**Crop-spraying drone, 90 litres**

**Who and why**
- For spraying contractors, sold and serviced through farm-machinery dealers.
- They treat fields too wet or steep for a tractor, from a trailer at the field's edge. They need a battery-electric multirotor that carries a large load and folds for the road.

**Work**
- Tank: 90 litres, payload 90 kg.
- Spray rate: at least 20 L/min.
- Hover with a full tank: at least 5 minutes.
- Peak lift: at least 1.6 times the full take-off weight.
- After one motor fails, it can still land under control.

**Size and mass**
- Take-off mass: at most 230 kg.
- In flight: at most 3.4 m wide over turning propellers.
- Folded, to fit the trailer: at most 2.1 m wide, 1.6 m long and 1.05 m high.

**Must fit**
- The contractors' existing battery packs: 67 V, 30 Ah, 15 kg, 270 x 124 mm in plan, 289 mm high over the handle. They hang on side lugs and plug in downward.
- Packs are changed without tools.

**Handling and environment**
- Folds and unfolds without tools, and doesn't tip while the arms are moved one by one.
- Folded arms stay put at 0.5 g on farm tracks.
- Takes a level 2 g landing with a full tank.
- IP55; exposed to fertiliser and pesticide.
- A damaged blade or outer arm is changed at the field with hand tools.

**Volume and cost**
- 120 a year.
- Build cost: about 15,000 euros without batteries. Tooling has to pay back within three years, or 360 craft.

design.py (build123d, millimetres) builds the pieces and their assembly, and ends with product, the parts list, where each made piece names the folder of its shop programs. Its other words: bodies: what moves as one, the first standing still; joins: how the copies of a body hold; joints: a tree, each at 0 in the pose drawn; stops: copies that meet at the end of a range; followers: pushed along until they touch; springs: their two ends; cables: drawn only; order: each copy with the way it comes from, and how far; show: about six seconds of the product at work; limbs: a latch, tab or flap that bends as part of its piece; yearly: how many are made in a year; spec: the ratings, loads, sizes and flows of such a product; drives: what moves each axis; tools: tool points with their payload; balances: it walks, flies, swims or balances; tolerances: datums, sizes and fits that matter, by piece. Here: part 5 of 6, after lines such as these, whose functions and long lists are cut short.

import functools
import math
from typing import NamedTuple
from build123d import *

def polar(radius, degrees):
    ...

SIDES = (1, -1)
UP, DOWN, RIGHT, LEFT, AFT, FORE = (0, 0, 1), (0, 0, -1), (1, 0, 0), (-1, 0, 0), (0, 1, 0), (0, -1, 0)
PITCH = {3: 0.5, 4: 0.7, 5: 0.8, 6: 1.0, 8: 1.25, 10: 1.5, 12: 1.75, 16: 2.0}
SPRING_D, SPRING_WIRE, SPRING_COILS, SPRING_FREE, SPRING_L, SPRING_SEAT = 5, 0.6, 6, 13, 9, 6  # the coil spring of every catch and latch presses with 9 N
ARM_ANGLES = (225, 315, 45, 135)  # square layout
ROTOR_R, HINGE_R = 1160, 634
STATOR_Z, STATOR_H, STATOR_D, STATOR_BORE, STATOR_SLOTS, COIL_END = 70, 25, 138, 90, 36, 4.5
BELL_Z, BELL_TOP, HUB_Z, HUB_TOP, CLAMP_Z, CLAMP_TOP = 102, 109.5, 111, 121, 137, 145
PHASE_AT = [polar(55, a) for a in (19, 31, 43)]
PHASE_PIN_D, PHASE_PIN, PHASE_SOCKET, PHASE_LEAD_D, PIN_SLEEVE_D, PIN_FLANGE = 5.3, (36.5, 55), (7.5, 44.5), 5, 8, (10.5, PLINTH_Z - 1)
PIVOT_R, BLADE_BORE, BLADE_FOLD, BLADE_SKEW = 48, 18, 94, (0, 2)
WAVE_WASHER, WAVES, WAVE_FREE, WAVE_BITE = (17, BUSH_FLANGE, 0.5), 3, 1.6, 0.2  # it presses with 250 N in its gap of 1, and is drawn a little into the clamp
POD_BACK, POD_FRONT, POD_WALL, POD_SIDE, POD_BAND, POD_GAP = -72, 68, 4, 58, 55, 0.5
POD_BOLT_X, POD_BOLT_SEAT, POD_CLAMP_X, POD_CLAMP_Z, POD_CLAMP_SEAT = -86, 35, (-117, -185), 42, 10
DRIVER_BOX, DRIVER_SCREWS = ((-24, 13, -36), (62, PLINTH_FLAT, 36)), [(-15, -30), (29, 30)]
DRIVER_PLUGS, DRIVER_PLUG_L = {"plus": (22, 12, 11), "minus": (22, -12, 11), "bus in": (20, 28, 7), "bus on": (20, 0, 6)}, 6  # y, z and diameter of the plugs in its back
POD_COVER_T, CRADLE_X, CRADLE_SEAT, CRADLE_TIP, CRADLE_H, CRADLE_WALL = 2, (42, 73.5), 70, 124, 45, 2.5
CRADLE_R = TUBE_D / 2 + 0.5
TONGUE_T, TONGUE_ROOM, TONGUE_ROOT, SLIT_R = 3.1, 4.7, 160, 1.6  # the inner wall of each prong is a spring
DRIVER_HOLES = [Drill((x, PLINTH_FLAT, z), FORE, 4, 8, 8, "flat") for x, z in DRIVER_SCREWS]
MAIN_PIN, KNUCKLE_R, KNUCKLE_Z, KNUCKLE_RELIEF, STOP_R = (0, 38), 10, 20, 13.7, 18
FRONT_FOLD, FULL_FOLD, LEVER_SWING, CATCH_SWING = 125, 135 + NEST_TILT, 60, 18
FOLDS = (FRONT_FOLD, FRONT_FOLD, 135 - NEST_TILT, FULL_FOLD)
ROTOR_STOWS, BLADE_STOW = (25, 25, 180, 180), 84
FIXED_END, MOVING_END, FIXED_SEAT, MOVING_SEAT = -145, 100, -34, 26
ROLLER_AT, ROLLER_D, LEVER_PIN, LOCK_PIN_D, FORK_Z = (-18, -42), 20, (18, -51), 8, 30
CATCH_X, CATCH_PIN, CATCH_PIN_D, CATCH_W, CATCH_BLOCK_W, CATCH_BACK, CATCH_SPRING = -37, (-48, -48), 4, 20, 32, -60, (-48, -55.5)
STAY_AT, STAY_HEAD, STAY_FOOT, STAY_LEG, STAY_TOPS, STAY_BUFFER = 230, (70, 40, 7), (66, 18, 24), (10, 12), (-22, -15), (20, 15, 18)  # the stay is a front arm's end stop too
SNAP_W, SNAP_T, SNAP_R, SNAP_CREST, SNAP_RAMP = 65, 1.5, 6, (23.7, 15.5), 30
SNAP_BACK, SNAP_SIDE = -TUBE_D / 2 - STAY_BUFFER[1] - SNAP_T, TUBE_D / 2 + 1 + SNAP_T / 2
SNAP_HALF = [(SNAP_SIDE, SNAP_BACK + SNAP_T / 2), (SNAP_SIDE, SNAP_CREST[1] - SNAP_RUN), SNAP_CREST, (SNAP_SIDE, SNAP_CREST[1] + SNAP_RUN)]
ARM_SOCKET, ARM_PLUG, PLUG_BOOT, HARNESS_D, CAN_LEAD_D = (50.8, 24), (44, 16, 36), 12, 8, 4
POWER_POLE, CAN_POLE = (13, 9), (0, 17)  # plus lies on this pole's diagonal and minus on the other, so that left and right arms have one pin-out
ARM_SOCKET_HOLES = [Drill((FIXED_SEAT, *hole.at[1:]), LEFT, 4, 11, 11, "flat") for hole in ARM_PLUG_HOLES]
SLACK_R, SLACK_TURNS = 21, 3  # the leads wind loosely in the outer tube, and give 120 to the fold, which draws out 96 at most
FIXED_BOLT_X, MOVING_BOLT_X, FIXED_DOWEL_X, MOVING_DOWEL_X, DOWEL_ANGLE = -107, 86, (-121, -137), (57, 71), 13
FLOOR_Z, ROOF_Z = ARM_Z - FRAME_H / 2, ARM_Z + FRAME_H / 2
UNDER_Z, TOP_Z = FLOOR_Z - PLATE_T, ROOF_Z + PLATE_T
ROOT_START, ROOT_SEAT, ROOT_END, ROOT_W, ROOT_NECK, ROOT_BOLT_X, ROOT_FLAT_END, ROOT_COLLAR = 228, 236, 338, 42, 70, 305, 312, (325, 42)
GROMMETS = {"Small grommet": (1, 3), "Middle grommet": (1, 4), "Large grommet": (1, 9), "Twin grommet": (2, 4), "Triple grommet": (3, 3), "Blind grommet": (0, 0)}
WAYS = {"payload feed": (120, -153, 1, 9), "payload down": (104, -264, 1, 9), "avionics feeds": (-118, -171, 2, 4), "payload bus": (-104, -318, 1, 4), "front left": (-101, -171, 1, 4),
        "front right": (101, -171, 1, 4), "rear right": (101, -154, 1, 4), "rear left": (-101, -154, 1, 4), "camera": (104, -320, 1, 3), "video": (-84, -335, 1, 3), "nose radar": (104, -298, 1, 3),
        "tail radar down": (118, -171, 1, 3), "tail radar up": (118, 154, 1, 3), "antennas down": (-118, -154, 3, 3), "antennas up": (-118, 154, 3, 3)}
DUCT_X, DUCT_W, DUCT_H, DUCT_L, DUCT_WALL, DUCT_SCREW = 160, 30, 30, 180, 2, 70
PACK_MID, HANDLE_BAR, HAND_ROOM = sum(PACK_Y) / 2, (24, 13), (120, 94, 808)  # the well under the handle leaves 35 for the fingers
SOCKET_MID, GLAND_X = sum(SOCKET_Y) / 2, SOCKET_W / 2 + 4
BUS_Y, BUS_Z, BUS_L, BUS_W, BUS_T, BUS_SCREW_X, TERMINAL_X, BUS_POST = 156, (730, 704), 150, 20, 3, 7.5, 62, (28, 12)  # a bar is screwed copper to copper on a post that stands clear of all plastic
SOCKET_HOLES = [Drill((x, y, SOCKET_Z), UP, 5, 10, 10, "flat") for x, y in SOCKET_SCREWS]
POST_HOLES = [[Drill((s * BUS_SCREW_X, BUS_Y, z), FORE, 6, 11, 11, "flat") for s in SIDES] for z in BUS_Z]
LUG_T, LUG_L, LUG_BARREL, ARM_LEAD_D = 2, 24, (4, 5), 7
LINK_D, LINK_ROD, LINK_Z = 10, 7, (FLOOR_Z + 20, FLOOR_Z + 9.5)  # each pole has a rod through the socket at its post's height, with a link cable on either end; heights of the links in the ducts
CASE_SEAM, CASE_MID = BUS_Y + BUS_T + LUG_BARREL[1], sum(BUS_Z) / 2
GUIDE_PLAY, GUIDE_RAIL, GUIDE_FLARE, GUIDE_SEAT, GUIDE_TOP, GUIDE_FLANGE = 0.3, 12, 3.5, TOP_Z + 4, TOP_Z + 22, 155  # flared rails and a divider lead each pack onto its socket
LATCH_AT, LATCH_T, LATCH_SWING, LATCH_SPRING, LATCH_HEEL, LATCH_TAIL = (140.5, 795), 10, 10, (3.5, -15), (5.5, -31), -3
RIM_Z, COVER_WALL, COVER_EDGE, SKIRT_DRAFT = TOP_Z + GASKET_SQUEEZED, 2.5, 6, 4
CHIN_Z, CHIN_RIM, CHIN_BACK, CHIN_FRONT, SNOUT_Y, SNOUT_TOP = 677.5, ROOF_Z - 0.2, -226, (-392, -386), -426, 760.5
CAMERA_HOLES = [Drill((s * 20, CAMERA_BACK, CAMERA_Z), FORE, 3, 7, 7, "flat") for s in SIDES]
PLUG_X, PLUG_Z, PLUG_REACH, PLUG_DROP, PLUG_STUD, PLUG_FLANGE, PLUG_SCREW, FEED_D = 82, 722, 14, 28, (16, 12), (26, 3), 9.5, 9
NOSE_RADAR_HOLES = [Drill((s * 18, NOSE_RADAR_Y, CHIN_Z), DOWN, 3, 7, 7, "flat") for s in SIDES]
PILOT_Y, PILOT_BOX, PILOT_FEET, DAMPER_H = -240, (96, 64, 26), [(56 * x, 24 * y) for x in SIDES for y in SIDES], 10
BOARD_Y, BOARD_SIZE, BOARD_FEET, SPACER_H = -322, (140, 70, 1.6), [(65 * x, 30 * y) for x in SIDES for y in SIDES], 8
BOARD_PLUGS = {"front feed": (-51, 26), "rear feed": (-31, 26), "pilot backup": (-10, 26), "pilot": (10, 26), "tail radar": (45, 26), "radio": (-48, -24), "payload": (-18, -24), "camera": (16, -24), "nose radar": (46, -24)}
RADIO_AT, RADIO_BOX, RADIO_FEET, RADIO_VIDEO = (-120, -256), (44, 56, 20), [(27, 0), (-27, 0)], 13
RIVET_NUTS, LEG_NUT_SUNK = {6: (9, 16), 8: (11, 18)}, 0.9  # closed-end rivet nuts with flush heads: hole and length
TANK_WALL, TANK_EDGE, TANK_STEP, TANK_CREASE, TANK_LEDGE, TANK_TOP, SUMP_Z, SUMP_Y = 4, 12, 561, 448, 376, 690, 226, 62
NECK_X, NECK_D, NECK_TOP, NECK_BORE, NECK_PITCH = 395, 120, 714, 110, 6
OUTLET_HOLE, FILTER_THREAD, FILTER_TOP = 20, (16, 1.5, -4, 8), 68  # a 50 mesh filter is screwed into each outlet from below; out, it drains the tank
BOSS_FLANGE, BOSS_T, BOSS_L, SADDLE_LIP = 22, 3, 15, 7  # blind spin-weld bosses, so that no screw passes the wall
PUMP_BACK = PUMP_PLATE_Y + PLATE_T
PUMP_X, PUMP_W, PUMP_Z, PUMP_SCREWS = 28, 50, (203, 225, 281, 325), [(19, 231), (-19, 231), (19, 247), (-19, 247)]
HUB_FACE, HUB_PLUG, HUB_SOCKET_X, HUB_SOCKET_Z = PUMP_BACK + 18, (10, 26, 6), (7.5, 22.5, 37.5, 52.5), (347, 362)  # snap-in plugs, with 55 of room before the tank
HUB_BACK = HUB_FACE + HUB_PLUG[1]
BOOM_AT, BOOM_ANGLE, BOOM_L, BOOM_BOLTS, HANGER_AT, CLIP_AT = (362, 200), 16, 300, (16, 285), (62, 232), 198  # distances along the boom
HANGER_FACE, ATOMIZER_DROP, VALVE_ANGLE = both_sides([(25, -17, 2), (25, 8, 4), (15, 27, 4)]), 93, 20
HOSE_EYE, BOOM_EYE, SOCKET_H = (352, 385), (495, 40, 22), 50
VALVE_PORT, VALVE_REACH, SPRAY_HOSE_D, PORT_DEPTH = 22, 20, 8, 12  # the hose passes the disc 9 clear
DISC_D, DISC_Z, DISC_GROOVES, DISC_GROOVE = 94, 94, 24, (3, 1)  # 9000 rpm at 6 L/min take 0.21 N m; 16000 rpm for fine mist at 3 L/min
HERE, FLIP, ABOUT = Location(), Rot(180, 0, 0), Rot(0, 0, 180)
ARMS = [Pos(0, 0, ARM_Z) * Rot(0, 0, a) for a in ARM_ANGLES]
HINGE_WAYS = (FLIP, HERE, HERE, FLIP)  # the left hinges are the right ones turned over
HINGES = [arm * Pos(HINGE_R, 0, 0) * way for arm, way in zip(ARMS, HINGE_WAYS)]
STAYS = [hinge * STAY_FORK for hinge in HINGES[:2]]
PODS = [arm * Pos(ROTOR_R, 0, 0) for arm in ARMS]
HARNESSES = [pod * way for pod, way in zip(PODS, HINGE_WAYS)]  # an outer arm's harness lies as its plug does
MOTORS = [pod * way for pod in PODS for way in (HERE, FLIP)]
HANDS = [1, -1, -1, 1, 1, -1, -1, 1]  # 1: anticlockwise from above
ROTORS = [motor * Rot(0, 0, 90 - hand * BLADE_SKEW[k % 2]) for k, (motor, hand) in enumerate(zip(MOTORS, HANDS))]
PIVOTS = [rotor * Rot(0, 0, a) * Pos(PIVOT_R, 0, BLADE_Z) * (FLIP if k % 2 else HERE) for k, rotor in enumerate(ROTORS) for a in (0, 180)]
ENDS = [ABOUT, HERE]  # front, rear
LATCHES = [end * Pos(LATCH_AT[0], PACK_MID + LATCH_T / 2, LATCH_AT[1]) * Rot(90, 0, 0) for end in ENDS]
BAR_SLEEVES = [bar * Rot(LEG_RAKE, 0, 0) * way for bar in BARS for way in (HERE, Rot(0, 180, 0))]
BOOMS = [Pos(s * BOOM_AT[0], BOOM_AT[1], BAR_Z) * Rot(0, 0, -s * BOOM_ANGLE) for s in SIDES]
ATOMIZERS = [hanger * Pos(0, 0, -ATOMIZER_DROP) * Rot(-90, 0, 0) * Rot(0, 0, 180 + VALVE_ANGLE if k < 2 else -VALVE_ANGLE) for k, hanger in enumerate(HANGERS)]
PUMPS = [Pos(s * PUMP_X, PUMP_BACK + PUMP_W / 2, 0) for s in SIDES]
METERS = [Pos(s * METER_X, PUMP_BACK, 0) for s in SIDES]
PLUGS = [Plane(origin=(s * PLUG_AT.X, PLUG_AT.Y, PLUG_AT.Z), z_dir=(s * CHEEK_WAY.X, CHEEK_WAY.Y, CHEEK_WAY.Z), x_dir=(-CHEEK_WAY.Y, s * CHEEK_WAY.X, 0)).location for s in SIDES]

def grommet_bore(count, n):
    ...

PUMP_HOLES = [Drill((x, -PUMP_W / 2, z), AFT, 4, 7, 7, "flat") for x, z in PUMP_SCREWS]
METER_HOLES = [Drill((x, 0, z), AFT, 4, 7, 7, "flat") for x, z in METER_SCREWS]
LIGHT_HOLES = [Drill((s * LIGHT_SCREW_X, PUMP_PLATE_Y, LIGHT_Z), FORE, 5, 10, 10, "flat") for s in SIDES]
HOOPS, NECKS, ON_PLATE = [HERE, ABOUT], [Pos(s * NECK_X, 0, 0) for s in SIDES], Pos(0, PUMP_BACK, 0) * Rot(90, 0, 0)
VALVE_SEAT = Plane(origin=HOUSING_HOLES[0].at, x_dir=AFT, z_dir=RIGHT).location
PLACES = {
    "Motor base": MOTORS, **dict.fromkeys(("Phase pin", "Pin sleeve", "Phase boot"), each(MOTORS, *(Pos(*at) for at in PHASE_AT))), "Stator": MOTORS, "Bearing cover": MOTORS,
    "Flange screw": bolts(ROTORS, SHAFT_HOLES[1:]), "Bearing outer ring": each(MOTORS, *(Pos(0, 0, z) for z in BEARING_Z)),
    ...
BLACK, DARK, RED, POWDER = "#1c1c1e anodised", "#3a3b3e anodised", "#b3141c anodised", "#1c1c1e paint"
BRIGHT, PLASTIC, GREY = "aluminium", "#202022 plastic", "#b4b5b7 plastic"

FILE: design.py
MADE = {
    ("aluminium 6061-T6", DARK): ["Motor base", "Bell"], ("aluminium 7075-T6", DARK): ["Hub", "Blade clamp"], ("aluminium 5052-H32", DARK): ["Cooling cover"],
    ("aluminium 6061-T6", BLACK): ["Bottom plate", "Top plate", "Pump plate", "Hoop joiner", "Front crossbar", "Rear crossbar", "Boom", "Lock lever", "Lock catch", "Catch block", "Atomizer housing",
                                   "Atomizer disc", "Leg seat", "Tank saddle", "Saddle cap", "Cover block", "Pack latch"],
    ("aluminium 6063-T6", BLACK): ["Beam", "Wiring duct"], ("aluminium 5052-H32", BLACK): ["Pod cover", "Pack strap"], ("aluminium 6061-T6", RED): ["Leg saddle", "Leg clamp"],
    ("aluminium 6061-T6", BRIGHT): ["Crossbar sleeve", "Atomizer lid"], ("aluminium 6061-T6", POWDER): ["Skid hoop"], ("aluminium A356", POWDER): ["Pod cheek", "Arm root", "Fixed base", "Moving base", "Hanger"],
    ("alloy steel 42CrMo4", "blackened steel"): ["Motor shaft"], ("alloy steel 42CrMo4", "nickel"): ["Main pin", "Roller pin", "Lever pin", "Blade pin"],
    ("stainless steel 303", "stainless steel"): ["Retaining ring", "Bearing spacer"], ("stainless steel 420", "stainless steel"): ["Lock roller"],
    ("stainless steel 304", "stainless steel"): ["Catch spring"], ("spring steel", POWDER): ["Stay clip"], ("phosphor bronze", "bronze"): ["Hinge bush", "Blade bush"], ("copper", "tin"): ["Bus bar"],
    ("acetal (POM)", PLASTIC): ["Foot"], ("PA6-GF30", "#323335 plastic"): ["Upper CCW blade", "Upper CW blade", "Lower CCW blade", "Lower CW blade"],
    ("PA6-GF30", PLASTIC): ["Arm cradle", "Upper CCW core", "Upper CW core", "Lower CCW core", "Lower CW core"],
    ("PA12", PLASTIC): ["Right boom bracket", "Left boom bracket", "Boom end", "Hood bulkhead", "Arm stay", "Pack guide", "Bus case", "Bus lid"], ("PA12", GREY): ["Snout"], ("ASA", GREY): ["Hood", "Tail cover", "Chin"],
    ("HDPE", "#d6d8cc plastic"): ["Tank"], ("foam", "black rubber"): ["Hood gasket", "Tail gasket"], ("FR4", "green plastic"): ["Hub board"],
}
# Screws in tapped holes are set with thread locker, and nuts on bolts have nylon inserts.
STANDARD = {
    "ISO4026 M3x6": ["Disc set screw"], "ISO4026 M4x5": ["Motor set screw"], "ISO4026 M5x16": ["Hanger screw"], "ISO4035 M8": ["Antenna nut"], "ISO4035 M12": ["Mast nut"], "ISO4035 M16": ["Plug nut"],
    "ISO4762 M3x20": ["Lid screw"], "ISO4762 M4x25": ["Plug screw"], "ISO4762 M5x12": ["Flange screw"], "ISO4762 M5x20": ["Saddle screw"], "ISO4762 M5x45": ["Bar bolt", "End bolt"], "ISO4762 M5x50": ["Bracket bolt"],
    "ISO4762 M5x60": ["Boom bolt", "Hanger bolt"], "ISO4762 M6x20": ["Hub screw", "Clamp screw", "Tank screw"], "ISO4762 M6x35": ["Leg clamp screw"],
    "ISO4762 M6x70": ["Inner sleeve bolt", "Outer sleeve bolt"], "ISO4762 M6x80": ["Pod bolt", "Root bolt"], "ISO4762 M6x90": ["Stay bolt"], "ISO4762 M8x45": ["Leg screw"], "ISO4762 M10x20": ["Blade bolt"],
    "ISO7380 M3x6": ["Inner dowel screw", "Outer dowel screw", "Board screw", "Ground radar screw"], "ISO7380 M3x8": ["Camera screw", "Nose radar screw"], "ISO7380 M3x16": ["Hoop screw"],
    "ISO7380 M4x8": ["Duct screw", "Damper screw", "Unit screw", "Pump screw", "Meter screw"], "ISO7380 M4x10": ["Controller screw", "Cover screw", "Chin screw", "Guide screw"],
    "ISO7380 M4x12": ["Pod cover screw", "Collar screw"], "ISO7380 M4x20": ["Block screw"], "ISO7380 M5x8": ["Pin screw"], "ISO7380 M5x10": ["Light screw"], "ISO7380 M5x12": ["Top beam screw", "Bottom beam screw"],
    "ISO7380 M5x14": ["Socket screw"], "ISO7380 M5x20": ["Catch screw"], "ISO7380 M6x10": ["Terminal screw"], "ISO7380 M6x12": ["Top root screw", "Bottom root screw", "Bus screw"],
    "ISO7380 M6x16": ["Shaft screw", "Foot screw", "Joiner screw"], "ISO7380 M6x20": ["Base screw", "Plate screw"],
    "ISO7040 M5": ["Bar nut", "Bracket nut", "Boom nut", "Hanger nut", "End nut"], "ISO7040 M6": ["Pod nut", "Root nut", "Inner sleeve nut", "Outer sleeve nut", "Stay nut"],
    "ISO2338 4x32": ["Catch pin"], "ISO2338 8x16": ["Root dowel"], "DIN6799 8": ["E-clip"], "DIN6799 6": ["Lever clip", "Roller clip"],
    "BEARING 6003": ["Bearing outer ring", "Bearing inner ring"], "CLINCH M4": ["Top clinch nut", "Post clinch nut", "Duct clinch nut"], "CLINCH M6": ["Terminal nut"],
    "TAPPING 3.5x19": ["Case screw"], "TAPPING 4.2x13": ["Snout screw"], "ORING 32x1.5": ["O-ring"],
}


def thread(male, d, start, end, pitch=None):
    return {"male": male, "d": d, "pitch": pitch or PITCH[d], "from": list(start), "to": list(end)}


def tapped(holes):
    return [thread(False, h.d, h.at, Vector(h.at) + Vector(h.along) * h.thread, h.pitch) for h in holes if h.thread]


def stud(d, length, pitch=None):
    return [thread(True, d, (0, 0, 0), (0, 0, -length), pitch)]


def bought(name, grams, finish=PLASTIC, material="PA6", threads=(), **more):
    return {"bought": name, "grams": grams, "finish": finish, "material": material, **({"threads": list(threads)} if threads else {}), **more}


def rivet_nut(d, grams):
    return bought(f"closed-end rivet nut M{d}, flush head", grams, "stainless steel", "stainless steel 304", [thread(False, d, (0, 0, 0), (0, 0, 1.5 - RIVET_NUTS[d][1]))])


def filter_thread(male):
    d, pitch, low, high = FILTER_THREAD
    return [thread(male, d, (0, 0, low), (0, 0, high), pitch)]


def post(d, height):
    return [*stud(d, 6), thread(False, d, (0, 0, height), (0, 0, height - min(2 * d, height - 2)))]


MOTOR_UNIT = "frameless brushless motor 138 x 25, 36 slots and 42 magnets, 45 rpm/V, 75 V 160 A"
PUMP_UNIT = "flexible-impeller pump 12 L/min at 2.5 bar, with brushless motor 75 V 150 W and driver"
ATOMIZER_UNIT, LIGHT_UNIT = "brushless motor 75 V 400 W 16000 rpm with driver, IP55", "LED light bar 75 V 30 W"
SOCKET_UNIT = "battery socket 400 A, 800 A peak, ten touch-safe blades and four signal pins, IP67, two auxiliary outlets with fuse and CAN"
PACK_UNIT = "lithium battery pack 18S 30 Ah 67 V with BMS, thermistor, fuse, switch, interlock and CAN"
PHASE_UNIT, CAMERA_UNIT = "panel bullet pin 5.3 in a flanged sleeve 8, gold plated, 150 A", "camera 1080p with lamp, 12 V 6 W"
UNITS = {
    "Stator": bought(MOTOR_UNIT, 1450, "copper", "electrical steel M270-35A"),
    "Magnet ring": bought(MOTOR_UNIT, 570, DARK, "steel"),
    "Motor controller": bought("FOC motor controller 81 V 200 A, CAN, potted, IP67", 420, BLACK, "aluminium", tapped(DRIVER_HOLES)),
    "Inner tube": bought("carbon fibre tube 55 x 51, cut and drilled", 188, "#19191b plastic", "carbon fibre"), "Outer tube": bought("carbon fibre tube 55 x 51, cut and drilled", 221, "#19191b plastic", "carbon fibre"),
    "Battery pack": bought(PACK_UNIT, 14970, "#86888b plastic", "PC-ABS"), "Pack jaws": bought(PACK_UNIT, 15, "tin", "copper"),
    "Pack socket": bought(SOCKET_UNIT, 150, threads=tapped(SOCKET_HOLES)), "Plus contact": bought(SOCKET_UNIT, 90, "tin", "copper", tapped(POST_HOLES[0])),
    "Minus contact": bought(SOCKET_UNIT, 80, "tin", "copper", tapped(POST_HOLES[1])), "Signal pin": bought(SOCKET_UNIT, 0.1, "brass", "copper"),
    "Phase pin": bought(PHASE_UNIT, 3, "brass", "copper"), "Pin sleeve": bought(PHASE_UNIT, 0.7, material="PBT-GF30"), "Phase boot": bought("sealing boot 7 x 10 x 8", 0.4, "black rubber", "silicone"),
    "Arm socket": bought("round socket 51, four poles 150 A and CAN, two nuts M4, IP67", 55, threads=tapped(ARM_SOCKET_HOLES)),
    "Arm plug": bought("round plug 44, four poles 150 A and CAN, screw-locked, moulded onto braid-sleeved leads, IP67", 45), "Hub plug": bought("snap-in plug 10, 10 A, IP67", 3),
    "Harness grommet": bought("slit grommet 51, 4 x 8 and 1 x 4", 24, "black rubber", "rubber EPDM"),
    "Blade washer": bought(f"wave spring washer {' x '.join(map(str, WAVE_WASHER))}, {WAVES} waves, {WAVE_FREE} high when free, 250 N at 1.0, stainless", 1.9, "stainless steel", "stainless spring steel 301", flexible=True),
    "Latch pin": bought("coiled spring pin ISO 8750 4 x 28, stainless", 2, "stainless steel", "stainless steel 420"),
    "Stay buffer": bought("rubber buffer 20 x 15, stud M6 x 18", 14, "black rubber", "steel", stud(6, STAY_BUFFER[2])),
    "Strike": bought("hardened dowel ISO 8734 6 m6 x 55, stainless", 12, "stainless steel", "stainless steel 420"),
    "Cable lug": bought("twin cable lug 2 x 10 mm2, M6", 16, "tin", "copper"), "Mast": bought("GNSS antenna, M12 stud", 160, "#3a3b3e plastic", "ASA", stud(12, 14)),
    "Radio antenna": bought("stub antenna 2.4 GHz, M8 stud", 20, threads=stud(8, 10)), "Chin post": bought("hex spacer M4 x 70, male and female", 8, BRIGHT, "aluminium", post(4, ROOF_Z - CHIN_Z - COVER_WALL)),
    "Board spacer": bought("hex spacer M3 x 8, male and female", 2, "brass", "brass", post(3, SPACER_H)), "Damper": bought("vibration mount 12 x 10, M4, male and female", 4, "black rubber", "steel", post(4, DAMPER_H - 2)[:1] + [thread(False, 4, (0, 0, DAMPER_H), (0, 0, DAMPER_H - 6))]),
    "Camera": bought(CAMERA_UNIT, 88.5, threads=tapped(CAMERA_HOLES)), "Lamp window": bought(CAMERA_UNIT, 1, "#b8b8b8 plastic", "PC"), "Camera lens": bought(CAMERA_UNIT, 0.5, "clear", "glass"),
    "Elbow plug": bought("flanged panel socket M16 with elbow plug, 80 V 50 A", 80, "chrome", "brass", stud(*PLUG_STUD)),
    "Nose radar": bought("obstacle radar 12 V 3 W", 60, threads=tapped(NOSE_RADAR_HOLES)), "Tail radar": bought("obstacle radar 12 V 4 W", 110), "Ground radar": bought("terrain radar 12 V 2 W", 35),
    "Flight controller": bought("flight controller with IMU and RTK receiver, 12 V 8 W", 260, DARK, "aluminium"), "Radio": bought("radio link 2.4 GHz, 12 V 5 W", 70, DARK, "aluminium"),
    "Leg rivet nut": rivet_nut(8, 8), "Foot rivet nut": rivet_nut(6, 5), "Bar rivet nut": rivet_nut(6, 5),
    "Tank boss": bought("spin-weld boss, blind, with moulded-in nut M6", 9, "#d6d8cc plastic", "HDPE", [thread(False, 6, (0, 0, BOSS_T), (0, 0, 3 - BOSS_L))]),
    "Filler neck": bought("spin-weld filler neck 120 x 6", 60, "#d6d8cc plastic", "HDPE", [thread(True, NECK_D, (0, 0, TANK_TOP + 3), (0, 0, NECK_TOP), NECK_PITCH)]),
    "Filler cap": bought("vented filler cap 120 x 6", 110, "#d6d8cc plastic", "PP", [thread(False, NECK_D, (0, 0, TANK_TOP + 4), (0, 0, NECK_TOP), NECK_PITCH)]),
    "Tank outlet": bought("spin-weld tank outlet M16 x 1.5", 3, "#d6d8cc plastic", "HDPE", filter_thread(False)),
    "Outlet filter": bought("screw-in suction filter M16 x 1.5, 50 mesh, with seal and push-fit port 13", 14, material="PP", threads=filter_thread(True)), "Level sensor": bought("level sensor 12 V", 18),
    "Sensor grommet": bought("grommet 16 x 10.5", 2, "black rubber", "rubber FKM"),
    **{name: bought(f"slit grommet 12, {count} x {d}" if d else "blind grommet 12", 1, "black rubber", "rubber EPDM") for name, (count, d) in GROMMETS.items()},
    "Bearing cover": bought("end cap 37 x 5", 6, "black rubber", "rubber NBR"), "Foot sleeve": bought("spacer sleeve 8 x 6.2 x 5", 0.8, "stainless steel", "stainless steel 304"),
    "Suction hose": bought("suction hose 13 x 9, spiral reinforced", 25, "#e4e4e2 plastic", "PVC", flexible=True), "Payload hub": bought("payload hub 75 V 50 A, CAN, fifteen fused sockets", 320),
    "Pump": bought(PUMP_UNIT, 430, threads=tapped(PUMP_HOLES)), "Pump rotor": bought(PUMP_UNIT, 150, "steel", "stainless steel 316"),
    "Flow meter": bought("electromagnetic flow meter 12 V, 15 L/min", 110, threads=tapped(METER_HOLES)), "Light bar": bought(LIGHT_UNIT, 480, BLACK, "aluminium", tapped(LIGHT_HOLES)),
    "Light lens": bought(LIGHT_UNIT, 40, "#dcdcdc plastic", "PC"), "Lead clip": bought("cable clip for tube 30", 5), "Arm strap": bought("hook-and-loop strap 25 x 650", 20), "Atomizer motor": bought(ATOMIZER_UNIT, 220, BLACK, "aluminium"),
    "Atomizer shaft": bought(ATOMIZER_UNIT, 80, "steel", "stainless steel 316"), "Shaft seal": bought("lip seal 5 x 9 x 2", 0.2, "black rubber", "rubber FKM"),
    "Spray valve": bought("solenoid valve 12 V 4 W, bore 5, M10 x 1, two push-fit ports 8", 70, threads=stud(10, 7, 1)), "Blanking plug": bought("push-fit blanking plug 8", 1),
}
PIECES = {name: {"folder": name.lower().replace(" ", "_"), "material": material, "finish": finish} for (material, finish), names in MADE.items() for name in names}
PIECES |= {name: {"bought": standard} for standard, names in STANDARD.items() for name in names} | UNITS
PIECES["Latch spring"] = dict(PIECES["Catch spring"])
for name in ("Blade bolt", "Inner dowel screw", "Outer dowel screw", "Collar screw", "Hoop screw", "Catch screw", "Pin screw", "Lid screw", "Hanger screw", "Motor set screw", "Disc set screw", "Foot screw",
             "Meter screw", "Ground radar screw", "End bolt", "End nut", "Bar bolt", "Bar nut"):
    PIECES[name] |= {"finish": "stainless steel", "material": "stainless steel 304"}


def copies(name, share=0, of=1):
    """The copies of a piece, or one of several equal shares of them."""
    count = len(PLACES[name]) // of
    return [f"{name}-{share * count + n + 1}" for n in range(count)]


def shares(names, share, of):
    return [copy for name in names for copy in copies(name, share, of)]


def pairs(first, second, how):
    """Joins the copies of one piece to those of another, shared out evenly."""
    a, b = copies(first), copies(second)
    count = max(len(a), len(b))
    return [[a[n * len(a) // count], b[n * len(b) // count], how] for n in range(count)]


def point(place, at=(0, 0, 0)):
    return [round(v, 3) for v in (place * Pos(at)).position]


def toward(place, way=UP):
    return [round(v, 6) + 0 for v in (place * Pos(way)).position - place.position]


# ---- Bodies and joints ----
CORNERS, LEVELS, HALVES = ("front left", "front right", "rear right", "rear left"), ("upper", "lower"), ("right", "left")
ARM_NAMES = [f"{corner} arm" for corner in CORNERS]
LEVER_NAMES, CATCH_NAMES = ([f"{corner} {what}" for corner in CORNERS] for what in ("lever", "catch"))
ROTOR_NAMES = [f"{corner} {level} rotor" for corner in CORNERS for level in LEVELS]
BLADE_NAMES = [f"{rotor[:-6]} blade {n}" for rotor in ROTOR_NAMES for n in (1, 2)]
BLADE_COPIES = [f"{LEVELS[j % 2].title()} {'CCW' if HANDS[j] > 0 else 'CW'} blade-{j // 4 * 2 + n}" for j in range(8) for n in (1, 2)]
CORE_COPIES = [copy.replace("blade", "core") for copy in BLADE_COPIES]
DISC_NAMES = [f"{half} {end} atomizer" for half in HALVES for end in ("front", "rear")]
PUMP_NAMES, CAP_NAMES = ([f"{half} {what}" for half in HALVES] for what in ("pump", "cap"))
PACK_NAMES, LATCH_NAMES = ([f"{end} {what}" for end in ("front", "rear")] for what in ("pack", "latch"))
ON_ARM = ["Moving base", "Hinge bush", "Outer tube", "Outer sleeve bolt", "Outer sleeve nut", "Outer dowel screw", "Lever pin", "Lever clip", "Pin screw", "Pod cheek", "Motor controller", "Controller screw", "Base screw",
          "Clamp screw", "Pod bolt", "Pod nut", "Pod cover", "Arm cradle", "Pod cover screw", "Harness grommet", "Motor base", "Phase pin", "Pin sleeve", "Phase boot", "Stator", "Bearing cover", "Bearing outer ring"]
ON_ROTOR = ["Bearing inner ring", "Bearing spacer", "Magnet ring", "Bell", "Cooling cover", "Motor shaft", "Flange screw", "Retaining ring", "Shaft screw", "Hub", "Hub screw", "Blade pin", "Blade washer",
            "Blade clamp", "Blade bolt"]
ON_LEVER = ["Lock lever", "Lock roller", "Roller pin", "Roller clip", "Catch block", "Catch screw", "Catch pin", "Catch spring"]
BODIES = {"frame": ["Bottom plate-1"], **{name: [BLADE_COPIES[n], CORE_COPIES[n], *copies("Blade bush", n, 16)] for n, name in enumerate(BLADE_NAMES)}}
for names, pieces in ((ARM_NAMES, ON_ARM), (LEVER_NAMES, ON_LEVER), (CATCH_NAMES, ["Lock catch"]), (ROTOR_NAMES, ON_ROTOR),
                      (DISC_NAMES, ["Atomizer shaft", "Atomizer disc", "Disc set screw"]), (PUMP_NAMES, ["Pump rotor"]), (LATCH_NAMES, ["Pack latch"]), (CAP_NAMES, ["Filler cap"]),
                      (PACK_NAMES, ["Battery pack", "Pack jaws"])):
    BODIES |= {name: shares(pieces, n, len(names)) for n, name in enumerate(names)}


def joint(name, on, place, at=(0, 0, 0), axis=UP, kind="hinge", **more):
    return {"name": name, "type": kind, "on": on, "moves": name, "at": point(place, at), "axis": toward(place, axis), **more}


def stowed(k):
    """Before an arm folds, its catch and its lever are opened and its blades are laid together: back along a front arm, outward from a rear one."""
    rotors = (2 * k, 2 * k + 1)
    return {CATCH_NAMES[k]: CATCH_SWING, LEVER_NAMES[k]: LEVER_SWING, **{ROTOR_NAMES[j]: -ROTOR_STOWS[k] * (-1) ** j for j in rotors}, **{BLADE_NAMES[2 * j + n]: BLADE_STOW * (-1) ** (j + n) for j in rotors for n in (0, 1)}}


def tongues(copy, place, box, root, axis, swing):
    """The two springs of a fork; root and box are those of the one that turns about axis, and the other is its mirror image in y."""
    turn_over = lambda p, s: (p[0], s * p[1], p[2])
    return [{"name": f"{copy.lower().replace('-', ' ')} tongue {n + 1}", "of": copy, "box": [[pick(pair) for pair in zip(*(turn_over(p, s) for p in box))] for pick in (min, max)],
             "at": point(place, turn_over(root, s)), "axis": toward(place, Vector(axis) * s), "range": [0, swing]} for n, s in enumerate(SIDES)]


def spring(copy, first, second):
    place = PLACES[copy[:-2]][int(copy[-1]) - 1]
    return {"copy": copy, "from": [first, point(place)], "to": [second, point(place, (0, 0, SPRING_L))]}


FOLD_AFTER = [stowed(0), stowed(1), stowed(2) | stowed(3) | {ARM_NAMES[3]: FOLDS[3]}, stowed(2) | stowed(3)]
FOLD_STOPS = [["Outer tube-1", "Stay buffer-1"], ["Outer tube-2", "Stay buffer-2"], ["Arm cradle-3", "Outer tube-4"], ["Moving base-4", "Fixed base-4"]]
JOINTS = [
    *(joint(name, "frame", HINGES[k], MAIN_PIN, range=[0, FOLDS[k]], after=FOLD_AFTER[k], holds_by=[f"Lock roller-{k + 1}", f"Strike-{k + 1}"]) for k, name in enumerate(ARM_NAMES)),
    *(joint(name, ARM_NAMES[k], HINGES[k], LEVER_PIN, range=[0, LEVER_SWING], after={CATCH_NAMES[k]: CATCH_SWING}, holds_by=[f"Lock catch-{k + 1}", f"Fixed base-{k + 1}"]) for k, name in enumerate(LEVER_NAMES)),
    *(joint(name, LEVER_NAMES[k], HINGES[k], CATCH_PIN, range=[0, CATCH_SWING]) for k, name in enumerate(CATCH_NAMES)),
    *(joint(name, ARM_NAMES[j // 2], PODS[j // 2], (0, 0, BELL_Z * (-1) ** j), (0, 0, HANDS[j])) for j, name in enumerate(ROTOR_NAMES)),
    *(joint(name, ROTOR_NAMES[n // 2], PIVOTS[n], range=[-BLADE_FOLD, BLADE_FOLD], holds_by=[f"Blade washer-{n + 1}", f"Blade bush-{2 * n + 2}"]) for n, name in enumerate(BLADE_NAMES)),
    *(joint(name, "frame", place, (0, 0, DISC_Z)) for name, place in zip(DISC_NAMES, ATOMIZERS)),
    *(joint(name, "frame", place, (0, 0, PUMP_Z[2]), (0, 0, -s)) for name, place, s in zip(PUMP_NAMES, PUMPS, SIDES)),
    *(joint(name, "frame", place, range=[0, LATCH_SWING]) for name, place in zip(LATCH_NAMES, LATCHES)),
    *(joint(name, "frame", place, (0, 0, NECK_TOP), kind="screw", pitch=NECK_PITCH, range=[0, 1260], comes_out=True) for name, place in zip(CAP_NAMES, NECKS)),
    *(joint(name, "frame", ENDS[n], (0, PACK_MID, GUIDE_TOP), kind="slide", range=[0, 200], comes_out=True, holds_by="hand", after={LATCH_NAMES[n]: LATCH_SWING})
      for n, name in enumerate(PACK_NAMES)),
]
STOPS = [
    *({"joint": name, "at": at, "between": pair} for k, name in enumerate(ARM_NAMES) for at, pair in ((0, [f"Moving base-{k + 1}", f"Fixed base-{k + 1}"]), (FOLDS[k], FOLD_STOPS[k]))),
    *({"joint": name, "at": at, "between": [f"{piece}-{n + 1}" for piece in pieces]}
      for names, at, pieces in ((LEVER_NAMES, LEVER_SWING, ("Lock lever", "Moving base")), (CATCH_NAMES, 0, ("Lock catch", "Lock lever")), (CATCH_NAMES, CATCH_SWING, ("Lock catch", "Catch block")),
                                (LATCH_NAMES, 0, ("Pack latch", "Pack guide")), (LATCH_NAMES, LATCH_SWING, ("Pack latch", "Pack guide")), (PACK_NAMES, 0, ("Battery pack", "Pack guide"))) for n, name in enumerate(names)),
]
TONGUES = [
    *((f"Outer tube-{k + 1}", limb) for k in (0, 1)
      for limb in tongues(f"Stay clip-{k + 1}", STAYS[k], ((-SNAP_W, 20, SNAP_BACK + SNAP_T + SNAP_R), (SNAP_W, 40, 40)), (0, *SNAP_HALF[0]), LEFT, 3.5)),
    *((f"Outer tube-{other + 1}", limb) for k, other in ((2, 3), (3, 2))
      for limb in tongues(f"Arm cradle-{k + 1}", PLACES["Arm cradle"][k], ((68.2, 12, -CRADLE_H), (CRADLE_TIP, CRADLE_R + TONGUE_T + 1, 1)), (71, 12, 0), UP, 5)),
]
JOINS = [
    *pairs("Stator", "Motor base", "glue"), *pairs("Bearing outer ring", "Motor base", "glue"), *pairs("Bearing cover", "Motor base", "press"), *pairs("Bearing inner ring", "Motor shaft", "press"),
    *pairs("Motor shaft", "Bell", "press"), *pairs("Magnet ring", "Bell", "glue"), *pairs("Pod cheek", "Outer tube", "clamp"), *pairs("Outer tube", "Moving base", "glue"),
    *pairs("Inner tube", "Fixed base", "glue"), *pairs("Inner tube", "Arm root", "glue"), *pairs("Hinge bush", "Moving base", "press"),
    *pairs("Blade pin", "Hub", "press"), *([bush, BLADE_COPIES[n // 2], "press"] for n, bush in enumerate(copies("Blade bush"))), *pairs("Phase boot", "Pin sleeve", "press"),
    *([skin, core, "overmould"] for skin, core in zip(BLADE_COPIES, CORE_COPIES)),
    *pairs("Strike", "Fixed base", "press"), *pairs("Catch pin", "Catch block", "press"), *pairs("Latch pin", "Pack guide", "press"), *pairs("Root dowel", "Arm root", "press"),
    *pairs("Arm socket", "Inner tube", "glue"), *pairs("Harness grommet", "Outer tube", "press"), *pairs("Hub plug", "Payload hub", "press"), *pairs("Bus case", "Pack socket", "glue"), *pairs("Terminal nut", "Bus bar", "press"),
    *pairs("Hood gasket", "Top plate", "glue"), *pairs("Tail gasket", "Top plate", "glue"), ["Hood bulkhead-1", "Hood-1", "glue"], *pairs("Leg rivet nut", "Skid hoop", "crimp"),
    *pairs("Foot rivet nut", "Skid hoop", "crimp"), *pairs("Bar rivet nut", "Front crossbar", "crimp"), *pairs("Tank boss", "Tank", "weld"),
    *([f"Saddle cap-{n + 1}", f"{('Front', 'Rear')[n // 2]} crossbar-1", "clamp"] for n in range(4)), *pairs("Tank outlet", "Tank", "weld"), *pairs("Filler neck", "Tank", "weld"),
    *pairs("Sensor grommet", "Tank", "press"), *pairs("Level sensor", "Sensor grommet", "press"), *pairs("Pin sleeve", "Motor base", "glue"), *pairs("Light lens", "Light bar", "glue"),
    *pairs("Lead clip", "Boom", "clamp"), *pairs("Arm strap", "Rear crossbar", "clamp"), *pairs("Shaft seal", "Atomizer housing", "press"),
    *(pair for name in (*GROMMETS, "Top clinch nut", "Post clinch nut") for pair in pairs(name, "Top plate", "press")), *pairs("Duct clinch nut", "Bottom plate", "press"),
    # the collets of push-fit ports hold the hoses and plugs
    *pairs("Suction hose", "Outlet filter", "press"), *pairs("Suction hose", "Pump", "press"), *([f"Blanking plug-{n}", f"Spray valve-{2 * n}", "press"] for n in (1, 2)),
]


# ---- Order of assembly ----
def start(*names):
    return [{"put": list(names)}]


def put(names, way, travel, place=HERE):
    return [{"put": list(names), "from": toward(place, way), "travel": travel}]


def fit(name, travel, share=0, of=1, way=UP):
    """Steps for a share of a piece's copies, each coming in along its own z or another of its axes."""
    steps = {}
    for copy in copies(name, share, of):
        steps.setdefault(tuple(toward(PLACES[name][int(copy.split("-")[-1]) - 1], way)), []).append(copy)
    return [{"put": names, "from": list(direction), "travel": travel} for direction, names in steps.items()]


def group(name, *steps):
    return [{"group": name, "steps": [step for some in steps for step in some]}]


def motor_steps(j):
    one = lambda name, travel, way=UP: fit(name, travel, j, 8, way)
    bearing = lambda n, way, travel: put([f"Bearing {ring} ring-{2 * j + n}" for ring in ("outer", "inner")], way, travel, MOTORS[j])
    return [*group(f"bell {j + 1}", start(f"Bell-{j + 1}"), one("Cooling cover", 10), one("Motor shaft", 55), one("Flange screw", 15), one("Magnet ring", 15, DOWN)),
            *group(f"hub {j + 1}", start(f"Hub-{j + 1}"), one("Blade pin", 35, DOWN)),
            *group(f"motor {j + 1}", start(f"Motor base-{j + 1}"), put(shares(["Pin sleeve", "Phase pin"], j, 8), DOWN, 20, MOTORS[j]), one("Phase boot", 15, DOWN),
                   one("Stator", 40), bearing(1, DOWN, 30), one("Bearing spacer", 35), bearing(2, UP, 15),
                   put([f"@bell {j + 1}"], UP, 50, MOTORS[j]), one("Retaining ring", 20, DOWN), one("Shaft screw", 35), one("Bearing cover", 10, DOWN), put([f"@hub {j + 1}"], UP, 10, MOTORS[j]), one("Hub screw", 25)),
            *group(f"cheek {j + 1}", start(f"Pod cheek-{j + 1}"), one("Motor controller", 55, FORE), one("Controller screw", 25))]


def stay_steps(k):
    one = lambda name, travel, way=UP: fit(name, travel, k, 2, way)
    return [*one("Arm stay", 30, AFT), *one("Stay clip", 20), *one("Stay buffer", 25), *one("Stay nut", 15), *one("Stay bolt", 95)]


def arm_steps(k):
    one = lambda name, travel, way=UP: fit(name, travel, k, 4, way)
    both = lambda what, way, travel: [step for j in (2 * k, 2 * k + 1) for step in put([f"@{what} {j + 1}"], way, travel, MOTORS[j])]
    bolt = stay_steps(k) if k < 2 else fit("Inner sleeve bolt", 75, k - 2, 2)
    return [*motor_steps(2 * k), *motor_steps(2 * k + 1),
            *group(ARM_NAMES[k], start(f"Moving base-{k + 1}"), one("Hinge bush", 60), one("Outer tube", 80, RIGHT), one("Outer sleeve bolt", 75), one("Outer sleeve nut", 12), one("Outer dowel screw", 10),
                   one("Harness grommet", 12, RIGHT), both("cheek", AFT, 40), one("Clamp screw", 50), one("Pod bolt", 85), one("Pod nut", 25), both("motor", UP, 30), one("Base screw", 25), one("Pod cover", 15),
                   one("Arm cradle", 40), one("Pod cover screw", 20)),
            *group(LEVER_NAMES[k], start(f"Lock lever-{k + 1}"), one("Lock roller", 35, FORE), one("Roller pin", 85), one("Roller clip", 15, LEFT)),
            *group(CATCH_NAMES[k], start(f"Catch block-{k + 1}"), one("Catch spring", 20, DOWN), one("Lock catch", 20, LEFT), one("Catch pin", 35)),
            *group(f"stub {k + 1}", start(f"Arm root-{k + 1}"), one("Root dowel", 15), one("Inner tube", 110, RIGHT), one("Arm socket", 30, RIGHT), one("Fixed base", 120, RIGHT), one("Strike", 75),
                   one("Root bolt", 85), one("Root nut", 20), one("Collar screw", 15), bolt, one("Inner sleeve nut", 12), one("Inner dowel screw", 10))]


def hinge_steps(k):
    one = lambda name, travel, way=UP: fit(name, travel, k, 4, way)
    swing = (Vector(ROLLER_AT) - Vector(LEVER_PIN)).normalized().rotate(Axis.Z, 90)
    return [*one("Arm plug", 50, RIGHT), *one("Plug screw", 45), *put([f"@{ARM_NAMES[k]}"], RIGHT, 30, HINGES[k]), *one("Main pin", 85), *one("E-clip", 20, LEFT),
            *put([f"@{LEVER_NAMES[k]}"], tuple(swing), 45, HINGES[k]), *one("Lever pin", 85), *one("Lever clip", 15, LEFT), *one("Pin screw", 12), *put([f"@{CATCH_NAMES[k]}"], LEFT, 30, HINGES[k]), *one("Catch screw", 25)]


def atomizer_steps(n):
    one = lambda name, travel, way=UP: fit(name, travel, n, 4, way)
    return group(f"atomizer {n + 1}", start(f"Atomizer housing-{n + 1}"), put([f"Atomizer {part}-{n + 1}" for part in ("motor", "shaft")], DOWN, 135, ATOMIZERS[n]), one("Motor set screw", 20),
                 one("Shaft seal", 25), one("O-ring", 30), one("Atomizer lid", 30), one("Lid screw", 25), one("Atomizer disc", 20), one("Disc set screw", 50), one("Spray valve", 15),
                 fit("Blanking plug", 15, n // 2, 2) if n % 2 else [])


def boom_steps(n):
    one = lambda name, travel, way=UP: fit(name, travel, n, 2, way)
    hung = [*(step for m in (2 * n, 2 * n + 1) for step in [*atomizer_steps(m), *group(f"hanger {m + 1}", start(f"Hanger-{m + 1}"), put([f"@atomizer {m + 1}"], UP, 50, ATOMIZERS[m]), fit("Hanger screw", 20, m, 4))])]
    return [*hung, *one("Boom", 40, AFT), *put([f"@hanger {2 * n + 1}"], AFT, 290, BOOMS[n]), *one("Lead clip", 115, AFT), *put([f"@hanger {2 * n + 2}"], AFT, 120, BOOMS[n]), *one("Boom end", 35, AFT)]


def bar_steps(n):
    one = lambda name, travel, way=UP: fit(name, travel, n, 2, way)
    ends = [step for m, half in enumerate(HALVES) for step in put([f"Crossbar sleeve-{2 * n + m + 1}", *[f"{half.title()} boom bracket-1"] * n], RIGHT, 80, BAR_SLEEVES[2 * n + m])]
    return [*ends, *one("Bar bolt", 50), *one("Bar nut", 12), *one("Tank saddle", 25), *one("Saddle cap", 25, DOWN), *one("Saddle screw", 40)]


def socket_steps(n):
    one = lambda name, travel, way=UP: fit(name, travel, n, 2, way)
    bars = [step for m in (2 * n, 2 * n + 1) for step in group(f"bus bar {m + 1}", start(f"Bus bar-{m + 1}"), fit("Terminal nut", 5, m, 4))]
    return [*bars, *group(f"socket {n + 1}", start(*shares(["Pack socket", "Plus contact", "Minus contact", "Signal pin"], n, 2)), one("Bus case", 15, AFT),
                          *(put([f"@bus bar {m + 1}"], AFT, 20, ENDS[n]) for m in (2 * n, 2 * n + 1)), one("Bus screw", 16), one("Cable lug", 10), one("Terminal screw", 20), one("Bus lid", 12, AFT), one("Case screw", 22))]


def guide_steps(n):
    one = lambda name, travel, way=UP: fit(name, travel, n, 2, way)
    return [*group(f"guide {n + 1}", start(f"Pack guide-{n + 1}"), one("Latch spring", 20, DOWN), one("Pack latch", 40, LEFT)), *put([f"@guide {n + 1}"], UP, 80), *one("Guide screw", 15)]


def hoop_steps(n):
    return group(f"hoop {n + 1}", start(f"Skid hoop-{n + 1}"), fit("Leg rivet nut", 22, n, 2), fit("Foot rivet nut", 20, n, 2), fit("Foot", 40, n, 2, DOWN), fit("Foot sleeve", 12, n, 2), fit("Foot screw", 25, n, 2))


def blade_steps(n):
    return [*group(BLADE_NAMES[n], start(CORE_COPIES[n]), put([BLADE_COPIES[n]], UP, 20, PIVOTS[n]), fit("Blade bush", 10, n, 16, DOWN)), *put([f"@{BLADE_NAMES[n]}"], UP, 25, ROTORS[n // 2])]


ORDER = [
    *start("Tank-1"), *fit("Tank boss", 20), *fit("Filler neck", 12), *fit("Tank outlet", 12, way=DOWN), *fit("Outlet filter", 75, way=DOWN), *fit("Sensor grommet", 12, way=DOWN), *fit("Level sensor", 45, way=DOWN),
    *group("pumps", start("Pump plate-1"), *(put([f"Pump-{n}", f"Pump rotor-{n}"], AFT, 20) for n in (1, 2)), fit("Flow meter", 20, way=AFT), fit("Pump screw", 12), fit("Meter screw", 12),
           put(["Light bar-1", "Light lens-1"], FORE, 20), fit("Light screw", 15), fit("Ground radar", 20, way=FORE), fit("Ground radar screw", 20)),
    *group("front bar", start("Front crossbar-1"), fit("Bar rivet nut", 20), bar_steps(0), put(["@pumps"], DOWN, 60), fit("Payload hub", 50, way=AFT), fit("Plate screw", 25), fit("Hub plug", 10)),
    *group("rear bar", start("Rear crossbar-1"), fit("Arm strap", 300), bar_steps(1), fit("Bracket bolt", 60), fit("Bracket nut", 15)),
    *put(["@front bar"], DOWN, 30), *put(["@rear bar"], DOWN, 30), *fit("Tank screw", 30), *fit("Suction hose", 25, way=DOWN),
    *hoop_steps(0), *hoop_steps(1), *put(["@hoop 1"], RIGHT, 520), *put(copies("Hoop joiner"), LEFT, 55), *put(["@hoop 2"], LEFT, 520), *fit("Joiner screw", 20), *fit("Leg seat", 40, way=DOWN), *fit("Leg screw", 50), *fit("Leg saddle", 25),
    *(step for k in range(4) for step in arm_steps(k)), *socket_steps(0), *socket_steps(1),
    *group("frame", start("Bottom plate-1"), fit("Duct clinch nut", 5), *(put([f"@stub {k + 1}"], UP, 20) for k in range(4)), fit("Bottom root screw", 16), fit("Beam", 20), fit("Bottom beam screw", 16), fit("Wiring duct", 20),
           fit("Duct screw", 40), fit("Pack strap", 130), put(["@socket 1"], UP, 70), put(["@socket 2"], UP, 70), fit("Socket screw", 18)),
    *put(["@frame"], UP, 130), *fit("Leg clamp", 25, way=DOWN), *fit("Leg clamp screw", 70), *fit("Hoop screw", 20),
    *group("snout", start("Snout-1"), put(["Camera-1", "Lamp window-1", "Camera lens-1"], FORE, 30), fit("Camera screw", 25)),
    *group("chin", start("Chin-1"), put(["@snout"], FORE, 20), fit("Snout screw", 18), fit("Elbow plug", 15), fit("Plug nut", 12), fit("Nose radar", 15, way=DOWN), fit("Nose radar screw", 75)),
    *group("deck", start("Top plate-1"), fit("Top clinch nut", 5), fit("Post clinch nut", 5), *(fit(name, 10) for name in GROMMETS), fit("Chin post", 10),
           put(["@chin"], DOWN, 80), fit("Chin screw", 15)),
    *put(["@deck"], UP, 110), *fit("Top root screw", 16), *fit("Top beam screw", 16), *guide_steps(0), *guide_steps(1),
    *fit("Damper", 10), *fit("Flight controller", 10), *fit("Damper screw", 12), *fit("Board spacer", 10),
    *fit("Hub board", 10), *fit("Board screw", 10), *fit("Radio", 10), *fit("Tail radar", 10), *fit("Unit screw", 10), *fit("Hood gasket", 10), *fit("Tail gasket", 10), *fit("Cover block", 10), *fit("Block screw", 25),
    *group("hood", start("Hood-1"), fit("Hood bulkhead", 60, way=DOWN), fit("Mast", 20, 0, 2), fit("Mast nut", 20, 0, 2)),
    *group("tail", start("Tail cover-1"), fit("Mast", 20, 1, 2), fit("Mast nut", 20, 1, 2), fit("Radio antenna", 15), fit("Antenna nut", 15)),
    *put(["@hood"], UP, 60), *put(["@tail"], UP, 70), *fit("Cover screw", 15), *boom_steps(0), *boom_steps(1), *fit("Boom bolt", 65), *fit("Boom nut", 14),
    *fit("Hanger bolt", 65), *fit("Hanger nut", 12), *fit("End bolt", 50), *fit("End nut", 12),
    *(step for k in range(4) for step in hinge_steps(k)), *(step for n in range(16) for step in blade_steps(n)), *fit("Blade washer", 10), *fit("Blade clamp", 10), *fit("Blade bolt", 25),
    *(put(BODIES[PACK_NAMES[n]], UP, 300)[0] | {"aside": {f"Pack latch-{n + 1}": toward(end, (4.5, 0, 2))}} for n, end in enumerate(ENDS)), *fit("Latch pin", 30), *fit("Filler cap", 25),
]

# ---- Cables and hoses ----
def lead(d, *runs, finish="black rubber"):
    """A cable along corners, rounded to its bending radius; each run is (body, place, corners)."""
    corners = [(body, (place * Pos(at)).position) for body, place, points in runs for at in points]
    ways = [(b[1] - a[1]).normalized() for a, b in zip(corners, corners[1:])]
    through = [(*corners[0], ways[0])]
    for (body, at), before, after in zip(corners[1:], ways, ways[1:]):
        reach = 3.2 * d * math.tan(math.radians(before.get_angle(after)) / 2)
        through += [(body, at - before * reach, before), (body, at + after * reach, after)] if reach > 0.5 else [(body, at, before)]
    return {"d": d, "finish": finish, "through": [[body, [round(v, 2) for v in at], [round(v, 4) for v in way]] for body, at, way in [*through, (*corners[-1], ways[-1])]]}


POLES = {"plus": "red rubber", "minus": "black rubber"}


def fixed(*corners, place=HERE):
    return "frame", place, corners


def twisted(start, end, y, z):
    """Corners of a lead that winds loosely round the arm's axis."""
    count, angle = 6 * SLACK_TURNS, math.degrees(math.atan2(z, y))
    return [(start, y, z), *((start + (end - start) * n / count, *polar(SLACK_R, angle + 60 * n)) for n in range(1, count)), (end, y, z)]


def in_the_stub(k, y, z, pole_z, aside=0):
    """From the root's mouth through the inner tube to a pole of the arm's socket; a lead that changes over does so between the cross bolts, stepping aside for its mate."""
    start, end = ROOT_END + 10, HINGE_R + FIXED_END
    over = [(start, y, z), ((2 * start + end) / 3, y + aside, z / 3), ((start + 2 * end) / 3, y + aside, pole_z / 3), (end, y, pole_z)] * (pole_z != z)
    return fixed((ROOT_START - 9, y, z), *over, (HINGE_R + FIXED_SEAT - ARM_SOCKET[1], y, pole_z), place=ARMS[k])


def down_the_arm(k, y, z, *ends):
    """From a pole of the arm's plug through the hinge, the outer tube and the grommet into the pod."""
    slack = twisted(HINGE_R + MOVING_BOLT_X + 20 - ROTOR_R, POD_BOLT_X - 20, y, z)
    return fixed((FIXED_SEAT + ARM_PLUG[1] + PLUG_BOOT, y, z), place=HINGES[k]), (ARM_NAMES[k], HARNESSES[k], [(HINGE_R + MOVING_SEAT - ROTOR_R, y, z), *slack, (POD_BACK + 11, y, z), *ends])


def through_deck(way, first, second, bore=0):
    """Straight through a grommet in the top plate, from one height to another."""
    x, y, count, _ = WAYS[way]
    at = Vector(x, y) + Vector(grommet_bore(count, bore))
    return (at.X, at.Y, first), (at.X, at.Y, second)


def in_duct(x):
    """From the front of the frame to its rear, past the packs."""
    return (x, -132, 738), (x, -DUCT_L / 2, FLOOR_Z + DUCT_H - 2), (x, DUCT_L / 2, FLOOR_Z + DUCT_H - 2), (x, 132, 738)


def arm_cables(k):
    """Red runs from the plus bar to the plus pole of the socket, and from that pole of the plug to the controller's plus; black likewise for minus."""
    sx, sy = (math.copysign(1, v) for v in polar(1, ARM_ANGLES[k]))
    back, (y, high), cables = DRIVER_BOX[0][0] - DRIVER_PLUG_L, POWER_POLE, []
    plug = lambda name, s=1, out=8: [(x, s * DRIVER_PLUGS[name][0], s * DRIVER_PLUGS[name][1]) for x in (back - out, back)]
    for s in SIDES:
        for (pole, finish), z, rise in zip(POLES.items(), BUS_Z, SIDES):
            lug, pole_z = (sy * CASE_SEAM, z + s * LUG_BARREL[0]), s * rise * high
            cables += [lead(ARM_LEAD_D, fixed((sx * (TERMINAL_X + LUG_L), *lug), (sx * 116, *lug)), in_the_stub(k, s * y, rise * high, pole_z, -4.5 * rise), finish=finish),
                       lead(HARNESS_D, *down_the_arm(k, s * y, pole_z, *plug(pole, s)), finish=finish)]
    socket, level, can_z = sx * (10 if sy > 0 else 30), TOP_Z + DAMPER_H + 13, (HINGE_WAYS[k] * Pos(0, *CAN_POLE)).position.Z
    aft = [(sx * 118, -142, 738), (sx * 151, -138, 738), *in_duct(sx * 151)[1:3], (sx * 151, 125, 734)] * (sy > 0)
    return [*cables, lead(CAN_LEAD_D, fixed((socket, PILOT_Y + 36, level), (socket, WAYS[CORNERS[k]][1], level), *through_deck(CORNERS[k], level, 737), *aft), in_the_stub(k, *CAN_POLE, round(can_z))),
            lead(CAN_LEAD_D, *down_the_arm(k, *CAN_POLE, *plug("bus in"))), lead(3, (ARM_NAMES[k], PODS[k], [*plug("bus on", 1, 12)[::-1], *plug("bus on", -1, 12)])),
            *(lead(PHASE_LEAD_D, (ARM_NAMES[k], motor, [(x, y, PHASE_PIN[1]), (x, y, STATOR_Z - COIL_END)])) for motor in MOTORS[2 * k:2 * k + 2] for x, y in PHASE_AT)]


def link(s, pole):
    """From a pole's rod in the front socket along a duct to the same pole's rod in the rear one."""
    half = [(s * GLAND_X, SOCKET_MID, BUS_Z[pole]), (s * 112, SOCKET_MID, BUS_Z[pole]), (s * DUCT_X, SOCKET_MID, LINK_Z[pole] + (BUS_Z[pole] - LINK_Z[pole]) / 2), (s * DUCT_X, DUCT_L / 2, LINK_Z[pole])]
    return fixed(*((x, -y, z) for x, y, z in half), *reversed(half))


def from_board(plug, height):
    x, y = BOARD_PLUGS[plug]
    return (x, BOARD_Y + y, TOP_Z + SPACER_H + BOARD_SIZE[2]), (x, BOARD_Y + y, height)


def into_plug(n):
    return fixed((0, 0, -42), (0, 0, -PLUG_STUD[1]), place=PLUGS[n])


def from_hub(s, column, row):
    return (s * HUB_SOCKET_X[column], HUB_BACK, HUB_SOCKET_Z[row]), (s * HUB_SOCKET_X[column], HUB_BACK + 15, HUB_SOCKET_Z[row])


def to_boom(s, x, z):
    """Round the tank's wing and through the eye of the boom bracket."""
    x, z = s * (HOSE_EYE[0] + x), HOSE_EYE[1] + z
    return (x, -160, 352), (x, 110, z - 14), (x, 180, z), (x, 214, z)


def side_cables(n, s):
    boom = lambda *corners: fixed(*((s * x, y, z) for x, y, z in corners), place=BOOMS[n])
    valves = [atomizer * VALVE_SEAT for atomizer in ATOMIZERS[2 * n:2 * n + 2]]
    pump, meter, drop = PUMPS[n].position, METERS[n].position, -ATOMIZER_DROP
    return [
        lead(FEED_D, fixed((0, -PLUG_DROP, PLUG_REACH), (0, -70, PLUG_REACH), place=PLUGS[n]), fixed((s * 85, -394, 600), (s * 84, -394, 438), (s * 57, -300, 367), (s * 57, PUMP_BACK, 367))),
        lead(8, fixed((pump.X, pump.Y + 35, 250), (pump.X, -128, 250), (meter.X, -128, 292), (meter.X, meter.Y + 48, 292))),
        lead(8, fixed((meter.X + s * 17, meter.Y + 26, 325), (s * 125, meter.Y + 26, 325), (s * 165, -186, 342), *to_boom(s, -4, -3)), boom((-40, 58, 42), (-49, 92, 10)), fixed((0, -48, VALVE_PORT), (0, -VALVE_REACH, VALVE_PORT), place=valves[0])),
        lead(8, fixed((0, VALVE_REACH, VALVE_PORT), place=valves[0]), fixed((0, -VALVE_REACH, VALVE_PORT), place=valves[1])),
        lead(4, fixed(*from_hub(s, 3, 1), *to_boom(s, 4, -4)), boom((-24, 38, 35), (-34, 38, 5), (-30, 16, -50), (0, 16, drop), (0, HANGER_AT[0] - 26, drop))),
        lead(4, fixed(*from_hub(s, 2, 1), *to_boom(s, 6, 1)), boom((-22, 44, 35), (-31, 66, 20), (-26, 188, 10), (-26, 188, -55), (0, 190, drop), (0, HANGER_AT[1] - 26, drop))),
        lead(3, fixed(*from_hub(s, 1, 1), *to_boom(s, -3, 5)), boom((-30, 60, 36), (-45, 139, 10)), fixed((0, 0, 50), (0, 0, 34), place=valves[0])),
        lead(3, fixed(*from_hub(s, 0, 1), *to_boom(s, 2, 6)), boom((-24, 50, 33), (-26, 90, 24), (0, 160, 19), (0, 209, 29.5), (0, 258, 29.5), (-40, 275, 10)), fixed((0, 0, 50), (0, 0, 34), place=valves[1])),
        lead(4, fixed(*from_hub(s, 1, 0), (pump.X, HUB_BACK + 19, 305), (pump.X, pump.Y + 23, 305))),
        lead(3, fixed(*from_hub(s, 3, 0), (meter.X, HUB_BACK + 15, 315), (meter.X, meter.Y + 40, 315))),
    ]


# Rails
#   Main, 54 to 76 V: two packs in parallel, each with its own fuse and an electronic switch that closes only through its socket's interlock; 470 to 580 A in hover and 1200 A peak, half through each
#     socket. Sockets, bus bars in their cases, a plus and a minus link of 25 mm2 on each side, and 10 mm2 through each arm's plug to the eight controllers (150 A peak, each with its own fuse), which
#     drive their stators by three booted bullet pins, without encoder or brake.
#   Payload, 54 to 76 V, 50 A: a lead of 2 x 6 mm2 from a 50 A fuse in the front socket, right elbow plug, payload hub. The hub feeds two pumps (2.8 A each at 54 V), four atomizers (7.4 A each at
#     400 W) and the light through a fuse each, and makes 12 V for four valves, two flow meters, the level sensor and the terrain radar: 36 A with everything at its rating.
#   Avionics, 12 V: a four-core lead from a 3 A fuse in each socket to the hub board, which has four converters with a fuse each. Two feed the flight controller by two leads; one feeds radio and
#     camera, one both obstacle radars. The board joins them by CAN, and both packs, which report charge, current and temperature through their signal pins and the same four-core leads.
#   CAN: flight controller to one controller of each pod and on to the other; hub board, left elbow plug, payload hub. Video: a lead of its own from the camera to the radio.
#   Stop: the handset's stop command disarms all controllers over CAN; the button on each pack cuts the main rail.
CABLES = [
    *(cable for k in range(4) for cable in arm_cables(k)), *(cable for n, s in enumerate(SIDES) for cable in side_cables(n, s)),
    *(lead(LINK_D, link(s, pole), finish=finish) for s in SIDES for pole, finish in enumerate(POLES.values())),
    lead(FEED_D, fixed((GLAND_X, -SOCKET_MID, CASE_MID), (86, -SOCKET_MID, CASE_MID), *through_deck("payload feed", CASE_MID, 792), *through_deck("payload down", 792, 712)), into_plug(0)),
    lead(4, fixed((-GLAND_X, -SOCKET_MID, CASE_MID), (-100, -SOCKET_MID, CASE_MID), *through_deck("avionics feeds", CASE_MID, 806), (BOARD_PLUGS["front feed"][0], -280, 806), *from_board("front feed", 790)[::-1])),
    lead(4, fixed((-GLAND_X, SOCKET_MID, CASE_MID), (-100, SOCKET_MID, CASE_MID), (-150, 152, CASE_MID), (-171, 125, CASE_MID), *in_duct(-170)[2:0:-1], (-171, -140, CASE_MID),
                  *through_deck("avionics feeds", CASE_MID, 814, 1), (BOARD_PLUGS["rear feed"][0], -280, 814), *from_board("rear feed", 796)[::-1])),
    *(lead(3, fixed(*from_board(plug, 776), (BOARD_PLUGS[plug][0], PILOT_Y - 36, 776))) for plug in ("pilot", "pilot backup")),
    lead(4, fixed(*from_board("payload", 784), *through_deck("payload bus", 784, 727)), into_plug(1)),
    lead(3, fixed(*from_board("radio", 776), (RADIO_AT[0], -346, 765), (RADIO_AT[0], RADIO_AT[1] - 32, 765))),
